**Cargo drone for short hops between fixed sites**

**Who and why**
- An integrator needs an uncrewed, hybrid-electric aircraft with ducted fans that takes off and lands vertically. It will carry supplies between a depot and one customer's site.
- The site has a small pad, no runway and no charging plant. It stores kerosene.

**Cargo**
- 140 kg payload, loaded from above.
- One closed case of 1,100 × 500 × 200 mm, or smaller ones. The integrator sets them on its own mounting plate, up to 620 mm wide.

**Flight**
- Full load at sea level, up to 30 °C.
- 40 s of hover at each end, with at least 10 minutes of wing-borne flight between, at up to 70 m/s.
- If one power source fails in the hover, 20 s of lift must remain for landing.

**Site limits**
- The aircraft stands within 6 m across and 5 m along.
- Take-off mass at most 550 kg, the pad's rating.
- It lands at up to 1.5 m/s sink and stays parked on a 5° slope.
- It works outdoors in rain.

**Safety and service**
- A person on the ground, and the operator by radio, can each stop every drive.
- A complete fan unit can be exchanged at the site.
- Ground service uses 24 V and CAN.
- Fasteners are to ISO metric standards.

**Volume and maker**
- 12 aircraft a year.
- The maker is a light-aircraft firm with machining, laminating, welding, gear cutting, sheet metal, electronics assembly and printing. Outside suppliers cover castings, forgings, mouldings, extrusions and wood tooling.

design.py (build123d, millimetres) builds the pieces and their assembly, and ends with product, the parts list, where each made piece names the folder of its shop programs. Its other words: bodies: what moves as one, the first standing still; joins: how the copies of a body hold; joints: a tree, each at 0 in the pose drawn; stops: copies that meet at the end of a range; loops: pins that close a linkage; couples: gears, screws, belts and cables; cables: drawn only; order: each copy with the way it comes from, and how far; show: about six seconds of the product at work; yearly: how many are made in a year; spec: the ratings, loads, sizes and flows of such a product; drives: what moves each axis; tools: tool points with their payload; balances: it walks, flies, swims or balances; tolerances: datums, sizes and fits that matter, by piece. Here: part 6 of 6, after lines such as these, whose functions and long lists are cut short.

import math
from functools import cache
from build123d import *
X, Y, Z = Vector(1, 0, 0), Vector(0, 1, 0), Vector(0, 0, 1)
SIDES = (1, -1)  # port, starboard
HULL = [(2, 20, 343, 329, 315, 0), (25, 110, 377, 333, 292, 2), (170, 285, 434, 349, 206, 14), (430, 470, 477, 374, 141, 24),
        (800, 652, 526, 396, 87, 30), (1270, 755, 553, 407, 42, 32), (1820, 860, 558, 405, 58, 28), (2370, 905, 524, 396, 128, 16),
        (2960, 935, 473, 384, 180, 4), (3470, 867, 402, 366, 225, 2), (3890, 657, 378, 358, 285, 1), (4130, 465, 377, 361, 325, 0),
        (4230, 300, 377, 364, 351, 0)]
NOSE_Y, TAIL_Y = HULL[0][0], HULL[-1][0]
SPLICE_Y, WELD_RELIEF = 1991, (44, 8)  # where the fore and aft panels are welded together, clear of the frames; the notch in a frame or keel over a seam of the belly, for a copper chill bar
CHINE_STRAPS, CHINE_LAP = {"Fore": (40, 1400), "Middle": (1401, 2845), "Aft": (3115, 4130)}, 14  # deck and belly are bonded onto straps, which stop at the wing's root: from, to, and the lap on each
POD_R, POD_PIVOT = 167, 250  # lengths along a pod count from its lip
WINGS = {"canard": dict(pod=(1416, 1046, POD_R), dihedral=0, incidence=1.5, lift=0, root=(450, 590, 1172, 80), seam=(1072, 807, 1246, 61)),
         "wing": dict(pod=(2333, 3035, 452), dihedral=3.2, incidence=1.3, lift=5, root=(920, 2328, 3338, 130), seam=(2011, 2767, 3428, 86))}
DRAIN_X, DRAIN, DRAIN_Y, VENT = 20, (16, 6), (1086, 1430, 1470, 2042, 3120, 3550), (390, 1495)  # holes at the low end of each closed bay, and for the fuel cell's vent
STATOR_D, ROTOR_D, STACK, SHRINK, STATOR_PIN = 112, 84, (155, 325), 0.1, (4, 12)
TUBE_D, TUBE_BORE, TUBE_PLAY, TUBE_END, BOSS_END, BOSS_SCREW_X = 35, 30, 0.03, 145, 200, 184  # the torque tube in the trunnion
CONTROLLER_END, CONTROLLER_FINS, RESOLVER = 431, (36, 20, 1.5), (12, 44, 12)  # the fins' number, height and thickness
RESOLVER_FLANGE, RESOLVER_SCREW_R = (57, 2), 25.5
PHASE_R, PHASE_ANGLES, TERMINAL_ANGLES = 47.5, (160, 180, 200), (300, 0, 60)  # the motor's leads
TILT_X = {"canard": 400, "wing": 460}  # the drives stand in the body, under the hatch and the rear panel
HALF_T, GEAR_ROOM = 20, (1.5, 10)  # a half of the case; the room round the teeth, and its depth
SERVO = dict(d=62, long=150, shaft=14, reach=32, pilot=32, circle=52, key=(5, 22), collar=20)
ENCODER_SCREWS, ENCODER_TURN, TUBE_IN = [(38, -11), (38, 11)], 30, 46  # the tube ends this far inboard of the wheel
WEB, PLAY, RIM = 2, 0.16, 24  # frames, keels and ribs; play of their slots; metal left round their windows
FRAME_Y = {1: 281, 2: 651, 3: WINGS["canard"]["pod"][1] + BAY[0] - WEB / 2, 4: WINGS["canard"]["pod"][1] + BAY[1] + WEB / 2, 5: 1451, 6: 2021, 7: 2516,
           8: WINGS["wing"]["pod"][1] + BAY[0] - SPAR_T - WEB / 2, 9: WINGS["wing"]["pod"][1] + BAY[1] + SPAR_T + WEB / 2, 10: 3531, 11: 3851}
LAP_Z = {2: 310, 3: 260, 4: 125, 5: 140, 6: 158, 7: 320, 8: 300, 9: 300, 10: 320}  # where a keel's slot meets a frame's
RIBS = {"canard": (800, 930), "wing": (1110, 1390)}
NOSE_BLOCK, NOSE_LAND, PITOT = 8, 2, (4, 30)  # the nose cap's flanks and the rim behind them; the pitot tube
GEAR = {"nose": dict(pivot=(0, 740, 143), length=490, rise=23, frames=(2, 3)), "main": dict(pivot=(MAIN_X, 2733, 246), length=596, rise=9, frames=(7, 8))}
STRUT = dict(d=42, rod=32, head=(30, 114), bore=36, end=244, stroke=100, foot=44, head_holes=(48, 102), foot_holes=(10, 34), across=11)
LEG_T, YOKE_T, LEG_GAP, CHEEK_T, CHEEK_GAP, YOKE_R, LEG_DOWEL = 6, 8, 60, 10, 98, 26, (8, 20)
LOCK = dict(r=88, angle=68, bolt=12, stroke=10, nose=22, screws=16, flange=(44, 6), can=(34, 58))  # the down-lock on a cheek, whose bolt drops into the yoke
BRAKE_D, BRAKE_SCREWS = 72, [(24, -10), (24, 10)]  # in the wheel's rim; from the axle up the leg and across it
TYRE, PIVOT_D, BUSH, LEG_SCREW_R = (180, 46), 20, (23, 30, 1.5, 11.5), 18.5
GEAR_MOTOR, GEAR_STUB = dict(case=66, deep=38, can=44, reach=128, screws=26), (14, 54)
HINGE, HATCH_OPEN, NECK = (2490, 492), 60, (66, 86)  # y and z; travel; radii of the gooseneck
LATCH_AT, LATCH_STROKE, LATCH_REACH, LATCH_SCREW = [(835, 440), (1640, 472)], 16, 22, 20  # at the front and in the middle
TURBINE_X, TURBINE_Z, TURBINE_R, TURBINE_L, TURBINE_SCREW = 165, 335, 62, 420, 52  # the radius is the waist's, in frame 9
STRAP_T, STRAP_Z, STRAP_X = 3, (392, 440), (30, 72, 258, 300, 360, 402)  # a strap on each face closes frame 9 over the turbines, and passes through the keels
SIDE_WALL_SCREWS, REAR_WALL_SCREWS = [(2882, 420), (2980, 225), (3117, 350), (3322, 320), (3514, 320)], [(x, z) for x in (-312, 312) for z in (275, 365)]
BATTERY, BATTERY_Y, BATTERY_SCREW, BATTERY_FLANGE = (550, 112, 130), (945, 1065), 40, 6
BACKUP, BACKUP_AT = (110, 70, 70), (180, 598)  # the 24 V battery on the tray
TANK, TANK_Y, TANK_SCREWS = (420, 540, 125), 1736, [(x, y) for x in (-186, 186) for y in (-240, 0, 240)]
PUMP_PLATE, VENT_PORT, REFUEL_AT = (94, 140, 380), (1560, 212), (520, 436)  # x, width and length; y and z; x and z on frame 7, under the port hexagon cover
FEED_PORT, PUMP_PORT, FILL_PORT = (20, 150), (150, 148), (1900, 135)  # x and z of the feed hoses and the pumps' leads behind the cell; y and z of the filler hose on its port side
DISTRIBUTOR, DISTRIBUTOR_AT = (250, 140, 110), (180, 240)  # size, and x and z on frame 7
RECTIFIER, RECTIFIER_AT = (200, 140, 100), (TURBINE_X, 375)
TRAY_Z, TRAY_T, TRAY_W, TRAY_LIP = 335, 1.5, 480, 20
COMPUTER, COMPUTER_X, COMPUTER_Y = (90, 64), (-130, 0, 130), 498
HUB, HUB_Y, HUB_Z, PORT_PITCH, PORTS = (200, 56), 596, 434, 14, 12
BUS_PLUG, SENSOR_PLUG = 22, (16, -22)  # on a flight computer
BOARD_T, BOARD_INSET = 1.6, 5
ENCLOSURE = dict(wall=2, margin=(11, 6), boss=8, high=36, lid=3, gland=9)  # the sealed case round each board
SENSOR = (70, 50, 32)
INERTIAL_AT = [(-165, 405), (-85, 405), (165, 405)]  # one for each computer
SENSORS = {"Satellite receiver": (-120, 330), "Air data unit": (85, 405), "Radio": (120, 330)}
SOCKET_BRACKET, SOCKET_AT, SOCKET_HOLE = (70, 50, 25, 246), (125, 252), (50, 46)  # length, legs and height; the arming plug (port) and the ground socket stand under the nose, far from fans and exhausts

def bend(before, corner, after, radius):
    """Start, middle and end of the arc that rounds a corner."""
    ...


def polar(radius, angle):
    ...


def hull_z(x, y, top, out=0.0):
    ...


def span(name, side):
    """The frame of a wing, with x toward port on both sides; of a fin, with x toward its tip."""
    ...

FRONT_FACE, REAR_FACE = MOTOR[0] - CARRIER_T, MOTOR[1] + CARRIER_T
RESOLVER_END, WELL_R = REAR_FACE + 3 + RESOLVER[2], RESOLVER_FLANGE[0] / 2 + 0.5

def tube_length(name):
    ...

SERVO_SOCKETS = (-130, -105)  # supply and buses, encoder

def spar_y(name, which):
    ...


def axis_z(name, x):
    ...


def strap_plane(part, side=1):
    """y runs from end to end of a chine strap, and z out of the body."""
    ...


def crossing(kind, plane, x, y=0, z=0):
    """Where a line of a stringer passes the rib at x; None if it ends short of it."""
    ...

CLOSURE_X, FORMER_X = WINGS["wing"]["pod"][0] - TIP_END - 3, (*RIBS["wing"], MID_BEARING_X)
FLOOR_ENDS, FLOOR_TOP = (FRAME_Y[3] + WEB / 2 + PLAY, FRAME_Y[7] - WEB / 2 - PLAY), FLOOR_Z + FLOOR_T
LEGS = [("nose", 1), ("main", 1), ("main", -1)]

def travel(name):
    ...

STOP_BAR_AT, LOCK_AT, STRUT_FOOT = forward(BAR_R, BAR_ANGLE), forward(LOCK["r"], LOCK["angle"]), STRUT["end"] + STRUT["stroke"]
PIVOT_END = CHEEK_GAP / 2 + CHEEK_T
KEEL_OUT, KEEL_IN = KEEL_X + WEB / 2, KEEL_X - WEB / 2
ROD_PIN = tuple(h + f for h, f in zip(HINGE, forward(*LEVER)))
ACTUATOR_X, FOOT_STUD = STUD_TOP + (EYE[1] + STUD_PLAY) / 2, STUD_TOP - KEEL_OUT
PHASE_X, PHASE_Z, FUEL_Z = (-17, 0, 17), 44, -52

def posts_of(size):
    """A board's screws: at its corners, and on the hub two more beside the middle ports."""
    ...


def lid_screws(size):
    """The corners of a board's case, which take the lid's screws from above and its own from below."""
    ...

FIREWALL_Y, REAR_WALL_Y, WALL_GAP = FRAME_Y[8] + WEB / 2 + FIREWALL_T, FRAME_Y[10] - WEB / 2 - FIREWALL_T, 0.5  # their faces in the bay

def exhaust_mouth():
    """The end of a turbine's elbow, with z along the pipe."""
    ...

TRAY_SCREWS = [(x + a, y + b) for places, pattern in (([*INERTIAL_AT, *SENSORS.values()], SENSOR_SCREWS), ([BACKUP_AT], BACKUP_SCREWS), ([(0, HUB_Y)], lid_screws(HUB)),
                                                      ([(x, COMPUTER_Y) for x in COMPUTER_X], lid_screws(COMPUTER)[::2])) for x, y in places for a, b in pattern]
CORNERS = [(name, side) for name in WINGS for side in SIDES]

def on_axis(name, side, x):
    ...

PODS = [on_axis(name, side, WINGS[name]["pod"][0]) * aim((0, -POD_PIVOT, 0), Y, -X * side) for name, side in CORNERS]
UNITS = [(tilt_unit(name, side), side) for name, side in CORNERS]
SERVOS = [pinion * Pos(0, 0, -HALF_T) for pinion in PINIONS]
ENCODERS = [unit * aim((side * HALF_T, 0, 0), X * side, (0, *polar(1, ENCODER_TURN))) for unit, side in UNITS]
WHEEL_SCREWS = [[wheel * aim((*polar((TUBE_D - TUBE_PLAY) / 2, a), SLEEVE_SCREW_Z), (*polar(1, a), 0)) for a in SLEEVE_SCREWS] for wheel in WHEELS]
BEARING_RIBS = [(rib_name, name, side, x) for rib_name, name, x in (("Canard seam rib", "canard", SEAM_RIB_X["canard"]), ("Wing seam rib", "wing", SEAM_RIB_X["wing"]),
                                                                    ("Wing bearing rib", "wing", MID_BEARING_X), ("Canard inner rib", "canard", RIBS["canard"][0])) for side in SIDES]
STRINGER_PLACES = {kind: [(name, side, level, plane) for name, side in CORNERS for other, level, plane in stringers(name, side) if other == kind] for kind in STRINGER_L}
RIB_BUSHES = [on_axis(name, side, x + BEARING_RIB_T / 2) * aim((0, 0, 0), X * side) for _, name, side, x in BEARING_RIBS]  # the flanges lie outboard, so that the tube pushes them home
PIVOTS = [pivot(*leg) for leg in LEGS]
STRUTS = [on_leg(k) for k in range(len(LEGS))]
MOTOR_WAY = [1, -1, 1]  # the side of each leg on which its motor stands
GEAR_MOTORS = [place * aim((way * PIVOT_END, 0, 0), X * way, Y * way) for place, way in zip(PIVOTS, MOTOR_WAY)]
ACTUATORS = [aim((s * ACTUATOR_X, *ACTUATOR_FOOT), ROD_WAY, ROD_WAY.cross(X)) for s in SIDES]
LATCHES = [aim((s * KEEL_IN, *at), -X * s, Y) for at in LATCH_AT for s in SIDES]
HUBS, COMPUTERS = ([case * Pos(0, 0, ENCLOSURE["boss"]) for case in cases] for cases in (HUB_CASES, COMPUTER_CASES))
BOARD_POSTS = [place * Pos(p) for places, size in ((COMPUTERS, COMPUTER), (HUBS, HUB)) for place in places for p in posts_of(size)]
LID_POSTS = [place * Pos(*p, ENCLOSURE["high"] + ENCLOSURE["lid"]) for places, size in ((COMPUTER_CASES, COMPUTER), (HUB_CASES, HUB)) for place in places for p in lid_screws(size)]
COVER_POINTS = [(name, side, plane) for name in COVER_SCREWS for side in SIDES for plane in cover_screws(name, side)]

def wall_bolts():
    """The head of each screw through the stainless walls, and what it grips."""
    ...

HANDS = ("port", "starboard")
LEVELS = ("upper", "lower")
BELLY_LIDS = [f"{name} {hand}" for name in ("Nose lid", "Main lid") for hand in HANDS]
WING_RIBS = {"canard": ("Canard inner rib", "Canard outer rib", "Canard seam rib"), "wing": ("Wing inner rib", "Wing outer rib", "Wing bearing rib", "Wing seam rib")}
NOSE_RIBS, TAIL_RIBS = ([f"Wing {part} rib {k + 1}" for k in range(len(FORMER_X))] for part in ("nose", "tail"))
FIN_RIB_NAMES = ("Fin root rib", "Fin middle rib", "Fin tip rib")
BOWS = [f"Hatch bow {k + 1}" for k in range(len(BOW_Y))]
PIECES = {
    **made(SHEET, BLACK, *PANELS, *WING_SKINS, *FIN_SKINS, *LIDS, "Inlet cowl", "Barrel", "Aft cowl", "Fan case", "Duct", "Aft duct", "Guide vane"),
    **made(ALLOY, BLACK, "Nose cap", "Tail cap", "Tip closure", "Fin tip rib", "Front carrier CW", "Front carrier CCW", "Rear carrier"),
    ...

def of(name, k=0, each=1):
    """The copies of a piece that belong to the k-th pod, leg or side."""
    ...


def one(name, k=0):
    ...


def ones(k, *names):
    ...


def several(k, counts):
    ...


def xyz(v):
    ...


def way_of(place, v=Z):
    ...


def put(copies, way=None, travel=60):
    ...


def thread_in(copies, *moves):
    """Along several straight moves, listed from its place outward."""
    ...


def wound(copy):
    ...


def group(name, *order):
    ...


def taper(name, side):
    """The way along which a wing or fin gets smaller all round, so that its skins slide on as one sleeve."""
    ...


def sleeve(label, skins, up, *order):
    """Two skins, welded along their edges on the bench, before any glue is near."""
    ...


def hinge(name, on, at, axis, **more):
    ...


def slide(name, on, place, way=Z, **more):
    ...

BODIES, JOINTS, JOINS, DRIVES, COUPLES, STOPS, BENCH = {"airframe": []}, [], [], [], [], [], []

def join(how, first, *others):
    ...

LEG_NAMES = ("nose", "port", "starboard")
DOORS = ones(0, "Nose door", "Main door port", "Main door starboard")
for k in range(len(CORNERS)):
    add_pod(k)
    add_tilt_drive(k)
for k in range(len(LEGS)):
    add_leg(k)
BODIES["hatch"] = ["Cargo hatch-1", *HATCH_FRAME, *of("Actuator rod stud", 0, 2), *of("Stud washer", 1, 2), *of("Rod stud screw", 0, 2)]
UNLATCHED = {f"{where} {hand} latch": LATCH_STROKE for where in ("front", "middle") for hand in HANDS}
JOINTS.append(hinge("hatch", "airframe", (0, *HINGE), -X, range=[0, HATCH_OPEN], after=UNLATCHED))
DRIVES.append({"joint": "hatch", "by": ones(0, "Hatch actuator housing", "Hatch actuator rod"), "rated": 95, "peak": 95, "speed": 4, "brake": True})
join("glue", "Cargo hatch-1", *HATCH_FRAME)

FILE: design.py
for n, hand in enumerate(HANDS):
    BODIES.update({f"{hand} actuator": of("Hatch actuator housing", n), f"{hand} actuator rod": of("Hatch actuator rod", n)})
    JOINTS.extend([hinge(f"{hand} actuator", "airframe", ACTUATORS[n].position, X), slide(f"{hand} actuator rod", f"{hand} actuator", ACTUATORS[n])])
    join("glue", one("Hatch rib", n), one("Hatch arm", n), *ones(0, *BOWS))
for n, latch in enumerate(UNLATCHED):
    BODIES[latch] = of("Latch bolt", n)
    JOINTS.append(slide(latch, "airframe", LATCHES[n], range=[0, LATCH_STROKE]))
    DRIVES.append({"joint": latch, "by": ones(n, "Latch case", "Latch bolt"), "rated": 8, "peak": 20, "speed": 100, "brake": False})

# The airframe. No seam is welded over glue. Wings, canards, tips and fins are welded into sleeves, and the deck into one shell, on the bench, and painted there. The belly is welded
# in place, on chill bars that lie in the frames' reliefs, and painted, before turbines, fuel cell, batteries and avionics go in. The chine is bonded cold.
# The glued edges of frames and keels have a fillet of epoxy and a glass tape on both sides, and the blends are bedded in sealant
FRAME_NAMES = {k: f"Frame {k}-1" for k in FRAME_Y}
for n, hand in enumerate(HANDS):
    keel = one("Keel", n)
    join("glue", keel, *(FRAME_NAMES[k] for k in LAP_Z), one("Hinge post", n), "Floor-1")
    for half in ("deck", "belly"):
        fore, aft = (one(f"{part} {half} {hand}") for part in ("Fore", "Aft"))
        join("glue", fore, *(name for k, name in FRAME_NAMES.items() if FRAME_Y[k] < SPLICE_Y), keel, "Nose cap-1")
        join("glue", aft, *(name for k, name in FRAME_NAMES.items() if FRAME_Y[k] > SPLICE_Y), keel, "Tail cap-1")
        join("weld", fore, aft)
    for part in ("Fore", "Aft"):
        join("weld", *(one(f"{part} {('deck', 'belly')[n]} {other}") for other in HANDS))
    for part, (start, end) in CHINE_STRAPS.items():
        panels = [panel for panel, crossed in (("Fore", start < SPLICE_Y), ("Aft", end > SPLICE_Y)) if crossed]
        join("glue", one(f"{part} chine strap {hand}"), *(one(f"{panel} {half} {hand}") for panel in panels for half in ("deck", "belly")))
    join("glue", one(f"Nose lid {hand}"), one("Lid rib", n))
    BENCH.append(group(f"Nose lid {hand}", put(one(f"Nose lid {hand}")), put(one("Lid rib", n), Z)))
    for name in WINGS:
        spars = ones(n if name == "wing" else 0, f"{name.title()} front spar", f"{name.title()} rear spar")
        skins = [one(f"{name.title()} {level} skin {hand}") for level in LEVELS]
        for rib_name in ones(n, *WING_RIBS[name]):
            join("glue", rib_name, *spars, *skins)
        for web in (spars[0], spars[1] if name == "wing" else one("Canard web", n)):
            join("glue", web, *skins)
        sleeve(f"{name} {hand}", skins, Z)
    for formers, spar_name in ((NOSE_RIBS, "Wing front spar"), (TAIL_RIBS, "Wing rear spar")):
        for former in ones(n, *formers):
            join("glue", former, one(spar_name, n), *(one(f"Wing {level} skin {hand}") for level in LEVELS))
    join("glue", "Canard rear spar-1", one("Canard web", n))
    join("glue", one("Fin doubler", n), FRAME_NAMES[10])
    join("glue", one("Fin core", n), FRAME_NAMES[10], *ones(n, "Fin doubler", *FIN_RIB_NAMES))
    skins = [one(f"Fin {face} skin {hand}") for face in ("inner", "outer")]
    sleeve(f"fin {hand}", skins, way_of(span("fin", SIDES[n])) * SIDES[n])
    for fin_skin in skins:
        join("glue", fin_skin, *ones(n, *FIN_RIB_NAMES))
    join("glue", one("Wing front spar", n), FRAME_NAMES[8])
    join("glue", one("Wing rear spar", n), FRAME_NAMES[9])
    join("glue", one("Floor ledge", n), FRAME_NAMES[(3, 7)[n]], "Floor-1")
    join("weld", *ones(n, "Turbogenerator", "Exhaust pipe"))
    join("glue", *ones(n, "Turbogenerator", "Turbine blanket"))  # both with refractory cement
    join("glue", *ones(n, "Exhaust pipe", "Exhaust lagging"))
    BENCH.append(group(f"{hand} turbine", put(one("Turbogenerator", n)), wound(one("Turbine blanket", n)),
                       *(put(one(name, n), way_of(exhaust_mouth()), 220) for name in ("Exhaust pipe", "Exhaust lagging"))))
join("glue", "Front wing bridge-1", FRAME_NAMES[8])
join("glue", "Rear wing bridge-1", FRAME_NAMES[9])
join("glue", FRAME_NAMES[1], *of("Socket bracket", 0, 2))
join("glue", "Nose cap-1", "Pitot tube-1")
join("glue", "Canard front spar-1", FRAME_NAMES[3])
join("glue", "Canard rear spar-1", FRAME_NAMES[4])
join("glue", "Floor-1", *(FRAME_NAMES[k] for k in (4, 5, 6)), *of("Cargo rail", 0, 3))
join("glue", "Avionics tray-1", FRAME_NAMES[1], FRAME_NAMES[2])
join("glue", "Fuel cell cradle-1", FRAME_NAMES[5], FRAME_NAMES[6], "Floor-1")
# With the stringers, the upper skins buckle at more than 1.5 times their stress at full thrust.
STRINGER_STEPS = {corner: [] for corner in CORNERS}

for kind, places in STRINGER_PLACES.items():
    for n, (name, side, level, plane) in enumerate(places):
        crossed = [crossing(kind, plane, side * x) for x in (FORMER_X if name == "wing" else RIBS[name])]
        ribs = [(NOSE_RIBS if p.Y < spar_y(name, "front") else WING_RIBS[name])[k] for k, p in enumerate(crossed) if p is not None]
        join("glue", one(kind, n), one(f"{name.title()} {LEVELS[level < 0]} skin {HANDS[side < 0]}"), *ones(side < 0, *ribs))
        STRINGER_STEPS[name, side].append(put(one(kind, n), -way_of(span(name, side), plane.z_dir), 30))
BEARING_RIB_NAMES = [one(rib_name, side < 0) for rib_name, _, side, _ in BEARING_RIBS]
for n, rib_name in enumerate(BEARING_RIB_NAMES):
    join("press", rib_name, one("Rib bush", n))
    BENCH.append(group(rib_name, put(rib_name), put(one("Rib bush", n), way_of(RIB_BUSHES[n]), 30)))
DECK_TABS = []
for panel, covers in (("Fore deck", ["Nose panel"]), ("Aft deck", ["Rear panel", "Hexagon cover"]), ("Fore belly", ["Nose lid"]), ("Aft belly", ["Main lid"])):
    for side, hand in zip(SIDES, HANDS):
        tabs = [one("Cover tab", n) for n, (name, s, _) in enumerate(COVER_POINTS) if s == side and name in covers]
        join("glue", one(f"{panel} {hand}"), *tabs)
        if "deck" in panel:
            DECK_TABS += tabs
        else:
            BENCH.append(group(f"{panel} {hand}", put(one(f"{panel} {hand}")), put(tabs, Z, 200)))
BENCH.append(group("deck", put("Fore deck port-1"), put("Fore deck starboard-1", -X), put("Aft deck port-1", Y), put("Aft deck starboard-1", Y - X), put(DECK_TABS, -Z, 200),
                   *(put(one(f"{part} chine strap {hand}"), -strap_plane(part, side).z_dir - Z, 120) for side, hand in zip(SIDES, HANDS) for part in CHINE_STRAPS)))

BOARD_SCREWS, LID_SCREWS = of("Board screw", 0, len(BOARD_POSTS)), of("Lid screw", 0, len(LID_POSTS))
AFT_POSTS, AFT_LID, SIDE_BOLTS = len(posts_of(HUB)), len(lid_screws(HUB)), len(SIDE_WALL_SCREWS)
WALL_BOLTS = [(one("Firewall screw", n), one("Firewall nut", n), way_of(place)) for n, (place, _) in enumerate(wall_bolts())][2 * SIDE_BOLTS:]
BENCH.extend([
    group("nose", put("Nose cap-1"), put("Pitot tube-1", Y, 30)),
    group("floor", put("Floor-1"), put(of("Cargo rail", 0, 3), Z), put("Fuel cell-1", -Z), put(of("Fuel cell screw", 0, 6), Z)),
    group("avionics", put("Avionics tray-1"), put([*of("Computer case", 0, 3), *of("Inertial unit", 0, 3), *ones(0, "Hub case", "Backup battery", *SENSORS)], Z),
          put(of("Tray screw", 0, len(TRAY_SCREWS)), -Z), put([*of("Flight computer board", 0, 3), "Hub board-1"], Z, 90), put(BOARD_SCREWS[:-AFT_POSTS], Z, 90),
          put([*of("Computer case lid", 0, 3), "Hub case lid-1"], Z), put(LID_SCREWS[:-AFT_LID], Z)),
    group("aft hub", put("Hub case-2"), put("Hub board-2", -Y), put(BOARD_SCREWS[-AFT_POSTS:], -Y), put("Hub case lid-2", -Y), put(LID_SCREWS[-AFT_LID:], -Y)),
    *(group(f"{hand} socket", put(one("Socket bracket", n)), put(one(name), -Z), put(of("Socket screw", n + 1, 2), Z)) for n, (hand, name) in enumerate(zip(HANDS, ("Arming plug", "Ground socket")))),
    *(group(f"{hand} keel", put(one("Keel", n)), put(one("Side firewall", n), -X * s), put(of("Firewall screw", n, SIDE_BOLTS), -X * s), put(of("Firewall nut", n, SIDE_BOLTS), X * s))
      for n, (s, hand) in enumerate(zip(SIDES, HANDS))),
    group("hatch", put(of("Hatch rib", 0, 2)), put(ones(0, *BOWS), Z, 160), put(of("Hatch arm", 0, 2), -Z, 200), put("Cargo hatch-1", Z, 200))])
OUTWARD = [way_of(span(name, side), X) * side for name, side in CORNERS]
LABELS = [f"{name} {hand}" for name in WINGS for hand in HANDS]


def wing_steps(k):
    """Stringers, skins and pod of a canard or wing."""
    name, side = CORNERS[k]
    return [*STRINGER_STEPS[name, side], put(f"@{LABELS[k]} sleeve", taper(name, side), tube_length(name)), put(f"@{LABELS[k]} pod", OUTWARD[k], tube_length(name) + 50),
            *(thread_in(screw, way_of(place) * 60, Z * 350) for screw, place in zip(of("Wheel set screw", k, 2), WHEEL_SCREWS[k]))]


ORDER = [
    *BENCH,
    put(list(FRAME_NAMES.values())), put(of("Fin doubler", 0, 2), Y), put(["Front wing bridge-1", "Rear wing bridge-1"], Z, 400), put([f"@{hand} keel" for hand in HANDS], Z, 600),
    put(["Firewall-1", "Rear firewall-1"], Z, 400), put(["Fore middle firewall-1", "Aft middle firewall-1"], Z, 400),
    *(step for screw, locknut, way in WALL_BOLTS for step in (put(screw, way), put(locknut, -way))), put([f"@{hand} socket" for hand in HANDS], -Y),
    put(["Canard front spar-1", "Canard rear spar-1"], X, 2200), put(of("Wing front spar", 0, 2) + of("Wing rear spar", 0, 2), Z, 300),
    *(step for n, way in enumerate((Y, -Y, Y, -Y)) for step in (put(of("Spar bolt", n, 2), way), put(of("Spar nut", n, 2), -way))),
    put([f"@{label} leg" for label in LEG_NAMES], -Z, 600), *(put(of("Cheek screw", n, 6), Y if n % 2 else -Y) for n in range(2 * len(LEGS))),
    put([f"@{label} drive" for label in LABELS], Z, 600), *(put(several(n, {"Drive screw": 4, "Bridge screw": 4}), Y if n % 2 else -Y) for n in range(4)),
    *(thread_in(f"@Fore belly {hand}", X * (700 * side), -Z * 500) for side, hand in zip(SIDES, HANDS)),
    *(put(f"@Aft belly {hand}", X * (0.2 * side) - Z, 500) for side, hand in zip(SIDES, HANDS)),
    put("@aft hub", Z, 200), put(of("Hub case screw", 0, 4), Y), thread_in([f"@{hand} turbine" for hand in HANDS], Y * 6, Z * 400), put(of("Turbine screw", 0, 8), -Y),
    put(of("Turbine strap", 0, 2), Z, 200), put(of("Strap bolt", 0, 2 * len(STRAP_X)), Y), put(of("Strap nut", 0, 2 * len(STRAP_X)), -Y, 20),
    put("@avionics", Z, 300), put(of("Floor ledge", 0, 2), Z, 400), put("Fuel cell cradle-1", Z, 500), put("@floor", Z, 500), put(of("Battery", 0, 2), Z, 400), put(of("Battery screw", 0, 8), Z, 400),
    put(of("Hinge post", 0, 2), Z, 400), put(of("Power distributor", 0, 2), Z, 400), put([*of("Generator controller", 0, 2), "Refuel coupling-1"], Z, 300),
    put([*of("Equipment screw", 0, 16), *of("Socket screw", 0, 2)], -Y),
    *(step for n, place in enumerate(LATCHES) for step in (thread_in(ones(n, "Latch case", "Latch bolt"), way_of(place) * 40, Z * 300), put(of("Latch screw", n, 2), -way_of(place), 600))),
    *(put(f"@{rib_name}" if rib_name in BEARING_RIB_NAMES else rib_name, way, 1000) for (name, side), way in zip(CORNERS, OUTWARD) for rib_name in ones(side < 0, *WING_RIBS[name])),
    thread_in(of("Canard web", 0, 2), Y * 10, -Z * 200), put(of("Rib screw", 0, 4), -Y), put(of("Rib screw", 1, 4), Y),
    *(put([copy for name in formers for copy in of(name, 0, 2)], way, 400) for formers, way in ((NOSE_RIBS, -Y), (TAIL_RIBS, Y))),
    *wing_steps(0), *wing_steps(1),
    {**put("@hatch", Z, 300), "aside": {one("Latch bolt", n): xyz(way_of(place) * LATCH_STROKE) for n, place in enumerate(LATCHES)}},
    *(step for n, s in enumerate(SIDES) for step in (put(one("Hinge washer", n), Y * 0.3 + Z, 120), put(one("Hinge pin", n), X * s))),
    *(thread_in(copies, X * (220 * s), Z * 450) for n, s in enumerate(SIDES) for copies in (
        ones(n, "Actuator foot stud", "Actuator rod stud"), ones(n, "Hatch actuator housing", "Hatch actuator rod"), [one("Stud washer", n), one("Stud washer", n + 2)], ones(n, "Foot stud screw", "Rod stud screw"))),
    put(DOORS, -Z, 200), put(["@nose", "Tail cap-1"], Z, 200), put("@deck", Z, 400), *wing_steps(2), *wing_steps(3),
    put(ones(0, "Nose panel", "Rear panel", "Hexagon cover port", "Hexagon cover starboard"), Z, 200), put([*(f"@Nose lid {hand}" for hand in HANDS), *ones(0, *BELLY_LIDS[2:])], -Z, 200),
    *(put(one("Cover screw", n), plane.z_dir) for n, (_, _, plane) in enumerate(COVER_POINTS)),
    *(step for n, s in enumerate(SIDES) for place in [span("fin", s)] for step in (
        put(one("Fin core", n), way_of(place, X), 200), *(put(name, way_of(place, X + Y * 0.5), 520) for name in ones(n, *FIN_RIB_NAMES)), put(f"@fin {HANDS[n]} sleeve", taper("fin", s), 560))),
]


# ---------------------------------------------------------------- the product: cables
# 800 V: two floating channels, port and starboard. Each is a turbogenerator with its controller (350 A, 425 A for 30 s) and a battery (130 A for 25 s), which meet in a power
#   distributor. The turbines alone carry the hover, 680 A; the batteries start them and meet the peaks. If a turbine stops in the hover, a bus tie lets the other and both batteries
#   give 685 A for 25 s, to land; that takes half their charge and warms them by about 20 K. On the wing one turbine is enough.
# Stop: one loop runs from the arming plug under the nose, and a contact of the radio, through the backup battery to both distributors, batteries and generator controllers.
#   Opened, it shuts off the fuel, blocks the rectifiers, and drops every contactor and the backup battery's relay: fans and all other drives are cut, and the brakes close.
#   The generators' phase leads stay live until the turbines have run down.
# 24 V: each distributor makes 40 A, and feeds its own rail on both hub boards (15 A each). A fused tie joins the two rails, and each computer, fan controller and generator controller
#   is fed from both through diodes and a fuse of its own. The backup battery and the ground socket feed both distributors through diodes,
#   so that hatch and computers work, and the batteries can be charged, with the 800 V side flat.
# Fans: 800 V, 170 A each in the hover and 222 A at full speed, fused in the distributor of their side; two screened 16 mm2 cores and a 24 V and CAN cable run through the torque tube
#   to the controller behind the motor. Three phase leads and the resolver's lead run from there to the motor.
# Tilt servos: 24 V, 3.8 A (7.2 A for a moment) from an 8 A port of a hub board; each has its own driver and brake output, and reads its wheel's ring encoder.
# Gear motors (2 A, 4 A at peak, with encoder and limit switches; each passes on its leg's down-lock and brake, 0.6 A each) and latches (1 A, two in a row): 24 V from a 5 A port.
# Hatch actuators (1 A) and fuel pumps (3 A): outputs of the distributors.
# Every port carries two separate CAN buses, and the distributors pass both from hub to hub. The three flight computers vote; each feeds and reads an inertial unit of its own,
#   and passes on the satellite receiver, the air data unit or the radio. A generator controller reads its turbine's fire detector, and shuts off the fuel. No board carries more than 24 V.
# The screens bond every case, and the airframe, to the insulation monitors. Plugs, bonding straps, antennas, cable ties and the edge strip in the frames' windows and the cradle's holes aren't drawn
POWER, SIGNAL, HOSE = "orange rubber", "black rubber", "grey rubber"
CORE_16, CORE_25, CORE_50 = 10.2, 12.2, 15.8  # screened cores of 16, 25 and 50 mm2
TUBE_LANES = ((5, -10.5, 80), (CORE_16, -2.6, 88.3), (CORE_16, 7.9, 99))  # diameter, place in the tube, and radius in the vane
TUNNEL_Z, BULKHEAD, UNIT_BACK = axis_z("canard", 0), FRAME_Y[7] + WEB / 2, FRAME_Y[7] + WEB / 2 + DISTRIBUTOR[1]
FLANK = DISTRIBUTOR_AT[0] + DISTRIBUTOR[0] / 2  # the outer side of a distributor, where a hand reaches its plugs through the hexagon cover
TUNNEL_LANES = [(256, 410, 2568), (266, 424, 2590), (277, 440, 2614), (288, 458, 2638)]  # x under the floor and outside the keel, and y at the distributor


def cable(d, finish, points, moving=(), body="airframe", *further):
    """Straight runs and bends from corner to corner; the moving corners belong to another body, and further ones to the next."""
    runs = (points, "airframe", moving, body, *further)
    corners = [(on, Vector(p)) for run, on in zip(runs[::2], runs[1::2]) for p in run]
    ways = [(b[1] - a[1]).normalized() for a, b in zip(corners, corners[1:])]
    through = [(*corners[0], ways[0])]
    for (_, before), (on, corner), (_, after), way_in, way_out in zip(corners, corners[1:], corners[2:], ways, ways[1:]):
        if (way_in - way_out).length < 0.001:
            through.append((on, corner, way_in))
        else:
            start, _, end = bend(before, corner, after, 3.6 * d)
            through += [(on, start, way_in), (on, end, way_out)]
    through.append((*corners[-1], ways[-1]))
    return {"d": d, "finish": finish, "through": [[on, xyz(p), xyz(way)] for on, p, way in through]}


def seen_from(place, *points):
    return [(place * Pos(p)).position for p in points]


def sided(s, *points):
    return [(s * x, y, z) for x, y, z in points]


def from_port(hub, x, rise):
    """The first two corners of a cable that leaves a hub board's port."""
    return seen_from(HUBS[hub], (x, 0, BOARD_T), (x, 0, rise))


def tunnel(s, lane):
    """From under the floor out through the keel, and into the side of a distributor."""
    inside, outside, y = TUNNEL_LANES[lane]
    return sided(s, (inside, 2120 - 6 * lane, TUNNEL_Z), (outside, 2260 - 6 * lane, TUNNEL_Z + 12), (outside, 2440, 215), (outside, y, 215), (FLANK, y, 215))


def pod_cables(k):
    (name, s), body, pod, (place, _) = CORNERS[k], f"{LABELS[k]} tilt", PODS[k], UNITS[k]
    on_span = lambda x, lane: seen_from(on_axis(name, s, x), (0, lane, 0))[0]
    cables = []
    for n, ((d, lane, r), x) in enumerate(zip(TUBE_LANES, (277, 277, 288) if name == "canard" else (355, 346, 335))):
        turn = on_span(x, lane)
        if name == "canard":
            start = tunnel(s, n + 1)[::-1] if n else [*from_port(0, s * 49, 60), (s * 49, 690, 403), (turn.X, 790, 330), (turn.X, 790, turn.Z)]
        else:
            start = [*(sided(s, (302 - 16 * n, UNIT_BACK, 262), (302 - 16 * n, 2700, 262)) if n else [*from_port(1, s * 49, 84), (s * 300, 2771, 410)]), (turn.X, 2800, turn.Z)]
        inside = seen_from(pod, (BOSS_END, 0, POD_PIVOT + lane), (r, 0, POD_PIVOT + lane), (r, 0, REAR_FACE))
        corner = [turn] if n or name == "canard" else [turn - Y * 25, on_span(x + 25, lane)]
        cables.append(cable(d, POWER if n else SIGNAL, [*start, *corner, on_span(TILT_X[name] - TUBE_IN + 20, lane)], inside, body))
    for a, b in zip(PHASE_ANGLES, reversed(TERMINAL_ANGLES)):
        lead, post = polar(PHASE_R, a), polar(PHASE_R - 12, b)
        cables.append(cable(6, POWER, [], seen_from(pod, (*lead, STACK[1] + 12), (*lead, CONTROLLER_END + 36), (*post, CONTROLLER_END + 36), (*post, CONTROLLER_END + 12)), body))
    cables.append(cable(2, SIGNAL, [], seen_from(pod, (18, 0, RESOLVER_END + RESOLVER_FLANGE[1]), (18, 0, RESOLVER_END + 16), (WELL_R, 0, RESOLVER_END + 16)), body))
    plug, pickup = ([(SERVO["d"] / 2 + out, 0, z) for out in (rise, 0)] for z, rise in zip(SERVO_SOCKETS, (23, 15)))
    if name == "canard":
        start = [*from_port(0, s * 63, 70), *sided(s, (63, 680, 413), (300, 730, 340), (400, 745, 310))]
    else:
        start = [*from_port(1, s * 63, 73), *sided(s, (300, 2782, 420), (343, 2805, 362), (343, 2900, 362))]
    over = seen_from(place, (s * (HALF_T + 20), -18, 84))
    return [*cables, cable(6, SIGNAL, [*start, *seen_from(SERVOS[k], (plug[0][0], 0, HALF_T), *plug)]),
            cable(4, SIGNAL, [*seen_from(ENCODERS[k], (36, 0, 7), (36, 0, 24)), *over, *seen_from(SERVOS[k], (pickup[0][0], 0, -40), *pickup)])]


def gear_socket(k):
    return seen_from(GEAR_MOTORS[k], (0, GEAR_MOTOR["reach"] - 14, GEAR_MOTOR["can"] + 7))[0]


def leg_cables(k):
    """From the gear motor's driver over the leg to the down-lock, and from there down the strut to the brake, with a loop over the pivot."""
    way, length, label, (y, z), (can, long) = MOTOR_WAY[k], GEAR[LEGS[k][0]]["length"], LEG_NAMES[k], LOCK_AT, LOCK["can"]
    motor, lock, over, beside = way * (PIVOT_END + GEAR_MOTOR["can"] / 2), -way * (PIVOT_END + long), STRUT["d"] / 2 + 5, (LEG_GAP + TYRE[1]) / 4
    to_lock = [(motor, 0, GEAR_MOTOR["reach"]), (motor, 0, 160), (motor, -60, 160), (lock - 22 * way, -60, 160), (lock - 22 * way, y, z), (lock, y, z)]
    to_brake = [(lock + 16 * way, y, z + can / 2), (lock + 16 * way, y, 135), (0, -45, 135)]
    on_fork = [(0, over, STRUT_FOOT), (beside, over, length - 100), (beside, 0, length - 64), (beside, 0, length - BRAKE_D / 2)]
    return [cable(4, SIGNAL, seen_from(PIVOTS[k], *to_lock)),
            cable(4, SIGNAL, seen_from(PIVOTS[k], *to_brake), seen_from(STRUTS[k], (0, over, 25), (0, over, STRUT["end"] - 20)), f"{label} gear", seen_from(STRUTS[k], *on_fork), f"{label} strut")]


def side_cables(n):
    s, x, y, (socket_x, socket_y) = SIDES[n], SIDES[n] * TURBINE_X, BATTERY_Y[n], SOCKET_AT
    motor, gland = gear_socket(n + 1), seen_from(ACTUATORS[n], (-34, 0, -20), (-34, 0, 3))
    (front_y, front_z), (middle_y, middle_z) = LATCH_AT
    to_turbine = lambda dx: [(x + dx, UNIT_BACK, TURBINE_Z + PHASE_Z), (x + dx, FIREWALL_Y, TURBINE_Z + PHASE_Z)]
    backup = [(BACKUP_AT[0] + 15 * s, v, 362) for v in (BACKUP_AT[1] + BACKUP[1] / 2, 690)]
    (feed_x, feed_z), (pump_x, pump_z), cell = FEED_PORT, PUMP_PORT, TANK_Y + TANK[1] / 2
    socket, under_tray, aside = SOCKET_BRACKET[3] - 6, TRAY_Z - 45 - 12 * n, BACKUP_AT[1] - 15 * s
    return [*(cable(CORE_50, POWER, to_turbine(dx)) for dx in PHASE_X), cable(4, SIGNAL, to_turbine(28)),
            cable(4, SIGNAL, sided(s, (250, UNIT_BACK, 342), (250, UNIT_BACK + 20, 342), (250, UNIT_BACK + 20, 285), (250, UNIT_BACK, 285))),
            *(cable(CORE_25, POWER, sided(s, (v, UNIT_BACK, 342), (v, UNIT_BACK + 48, 342), (v, UNIT_BACK + 48, 242), (v, UNIT_BACK, 242))) for v in (165, 185, 205, 225)),
            *(cable(d, finish, sided(s, (BATTERY[0] / 2, y - 14 * k, 284), (440 + 15 * k, y - 14 * k, 284), (440 + 15 * k, 2572 + 24 * k, 284), (FLANK, 2572 + 24 * k, 284)))
              for k, (d, finish) in enumerate(((CORE_25, POWER), (CORE_25, POWER), (5, SIGNAL)))),
            cable(8, HOSE, [*((s * feed_x, v, z) for v, z in ((cell, feed_z), (2150, feed_z), (2400, 183), (2690, 183), (2690, 345), (2610, 345))),
                            (s * (RECTIFIER_AT[0] - RECTIFIER[0] / 2), 2610, 345)]),
            cable(8, HOSE, [(s * 125, UNIT_BACK, 345), (s * 125, 2725, 345), (x, 2800, TURBINE_Z + FUEL_Z), (x, FIREWALL_Y, TURBINE_Z + FUEL_Z)]),
            cable(5, SIGNAL, sided(s, (258, BULKHEAD, 200), (258, 2440, 200), (pump_x, 2100, pump_z), (pump_x, cell, pump_z))),
            cable(6, SIGNAL, [*from_port(1, s * 77, 62), (s * 220, 2793, 405), (s * 260, motor.Y, 372), (s * 420, motor.Y, motor.Z), motor]),
            cable(5, SIGNAL, [*from_port(1, s * 35, 95), *sided(s, (100, 2720, 405), (100, UNIT_BACK, 405))]),
            cable(8, SIGNAL, [*from_port(1, s * 21, 105), *sided(s, (90, 2730, 270), (90, UNIT_BACK, 270))]),
            cable(8, SIGNAL, [*from_port(0, s * 21, 82), *sided(s, (21, 720, 425), (256, 815, 330), (256, 815, TUNNEL_Z)), *tunnel(s, 0)]),
            cable(8, SIGNAL, [*backup, *sided(s, (266, 765, 300), (266, 765, TUNNEL_Z)), *tunnel(s, 1)]),
            cable(4, SIGNAL, [*sided(s, (FLANK, 2600, 248), (394, 2600, 248)), (s * 394, gland[0].Y, gland[0].Z)], gland, f"{HANDS[n]} actuator"),
            cable(4, SIGNAL, [*from_port(0, (7, -77)[n], 56), ((7, -77)[n], 655, 399), ((7, -77)[n], 700, 384), ((7, -77)[n], 780, 384), *sided(s, (200, front_y, front_z), (KEEL_IN - 60, front_y, front_z))]),
            cable(4, SIGNAL, sided(s, (290, front_y, front_z - 13), (290, front_y, 405), (290, 1140, 405), (304, middle_y, 438), (304, middle_y, middle_z - 13))),
            cable((5, 8)[n], SIGNAL, [*sided(s, (socket_x + 29, socket_y, socket), (205, socket_y, socket), (205, 330, under_tray), (205, 520, under_tray)),
                                      (275, aside, under_tray), (275, aside, 375), (BACKUP_AT[0] + BACKUP[0] / 2, aside, 375)])]


def shared_cables():
    top, motor, (air_x, air_y) = TRAY_Z + ENCLOSURE["boss"] + BOARD_T, gear_socket(0), SENSORS["Air data unit"]
    to_board = lambda x, y, high: [(x, y, high), (x, y, top)]
    sensors = [INERTIAL_AT[0], SENSORS["Satellite receiver"], INERTIAL_AT[1], SENSORS["Air data unit"], SENSORS["Radio"], INERTIAL_AT[2]]
    across = lambda y, z: [(s * (FLANK - DISTRIBUTOR[0]), y, z) for s in SIDES]
    return [*(cable(5, SIGNAL, [*from_port(0, port, 60), *to_board(x, COMPUTER_Y + BUS_PLUG, 403)]) for port, x in zip((-35, -7, 35), COMPUTER_X)),
            *(cable(4, SIGNAL, [(x, y, TRAY_Z + SENSOR[2]), (x, y, 400), *to_board(board_x, COMPUTER_Y + SENSOR_PLUG[1], 400)])
              for (x, y), board_x in zip(sensors, (x - s * SENSOR_PLUG[0] for x in COMPUTER_X for s in SIDES))),
            cable(4, SIGNAL, [(SENSORS["Radio"][0] + SENSOR[0] / 2, SENSORS["Radio"][1], 355), (222, SENSORS["Radio"][1], 355), (222, BACKUP_AT[1] - BACKUP[1] / 2, 355)]),
            cable(6, SIGNAL, [*from_port(0, 77, 62), (77, 675, 405), motor + Vector(50, 0, 66), motor + X * 50, motor]),
            cable(CORE_25, POWER, across(2570, 240)), cable(CORE_25, POWER, across(2600, 240)), cable(5, SIGNAL, across(2630, 240)),
            cable(14, HOSE, [(REFUEL_AT[0], BULKHEAD, REFUEL_AT[1]), (REFUEL_AT[0], 2440, REFUEL_AT[1]), (500, 2150, 165), (500, *FILL_PORT), (TANK[0] / 2, *FILL_PORT)]),
            cable(6, HOSE, [(TANK[0] / 2 - 1, *VENT_PORT), (VENT[0], *VENT_PORT), (VENT[0], VENT_PORT[0], 420), (*VENT, 420), (*VENT, hull_z(*VENT, False))]),
            cable(4, HOSE, [(0, NOSE_Y + PITOT[1], HULL[0][3]), (0, 120, HULL[0][3]), (air_x - 7, 230, 385), (air_x - 7, air_y - 15, 385), (air_x - 7, air_y - 15, TRAY_Z + SENSOR[2])])]


CABLES = [*(c for k in range(len(CORNERS)) for c in pod_cables(k)), *(c for k in range(len(LEGS)) for c in leg_cables(k)), *side_cables(0), *side_cables(1), *shared_cables()]

FANS, TILTS = ([f"{label} {axis}" for label in LABELS] for axis in ("fan", "tilt"))


def flying(turns, tilt, gear_down=False):
    return {**dict.fromkeys(FANS, 360 * turns), **dict.fromkeys(TILTS, tilt), **{f"{label} gear": travel(name) * gear_down for label, (name, _) in zip(LEG_NAMES, LEGS)}}


def unlocked(drawn):
    return {f"{label} lock": LOCK["stroke"] * drawn for label in LEG_NAMES}


def standing(stroke):
    return {f"{label} strut": stroke for label in LEG_NAMES}


product = {
    "name": "Hybrid-electric tilting ducted-fan VTOL cargo drone",
    "yearly": 12,
    "balances": True,
    "pieces": PIECES,
    "bodies": BODIES,
    "joins": JOINS,
    "joints": JOINTS,
    "couples": COUPLES,
    "stops": STOPS,
    "loops": [{"between": [f"{hand} actuator rod", "hatch"], "at": [s * ACTUATOR_X, *ROD_PIN], "axis": [1, 0, 0]} for s, hand in zip(SIDES, HANDS)],
    "drives": DRIVES,
    "tools": [{"on": "Floor-1", "at": [0, TANK_Y, FLOOR_TOP], "payload_kg": 140}],  # with the cargo over the fuel cell, the four fans carry alike
    # A tube's holes are reamed through a bush in each hub's own.
    "tolerances": {"together": [[hub, f"{name.title()} torque tube"] for hub in ("Tilt wheel", "Trunnion") for name in WINGS]},
    "cables": CABLES,
    "order": ORDER,
    "show": [{"move": flying(2, 0), "seconds": 0.6, "steady": True}, {"move": {**flying(5, 90), **unlocked(True)}, "seconds": 1.2}, {"move": flying(7, 90, True), "seconds": 0.9},
             {"move": {**standing(50), **unlocked(False), **UNLATCHED}, "seconds": 0.3}, {"move": {"hatch": HATCH_OPEN}, "seconds": 0.9}, {"move": {"hatch": 0}, "seconds": 0.7},
             {"move": {**standing(0), **unlocked(True), **dict.fromkeys(UNLATCHED, 0)}, "seconds": 0.3}, {"move": flying(9, 90), "seconds": 0.8},
             {"move": {**flying(12, 0), **unlocked(False)}, "seconds": 1.2}],
    "spec": {"grams": 280000, "volts": 800, "size": [5000, TAIL_Y - NOSE_Y, None]},
}
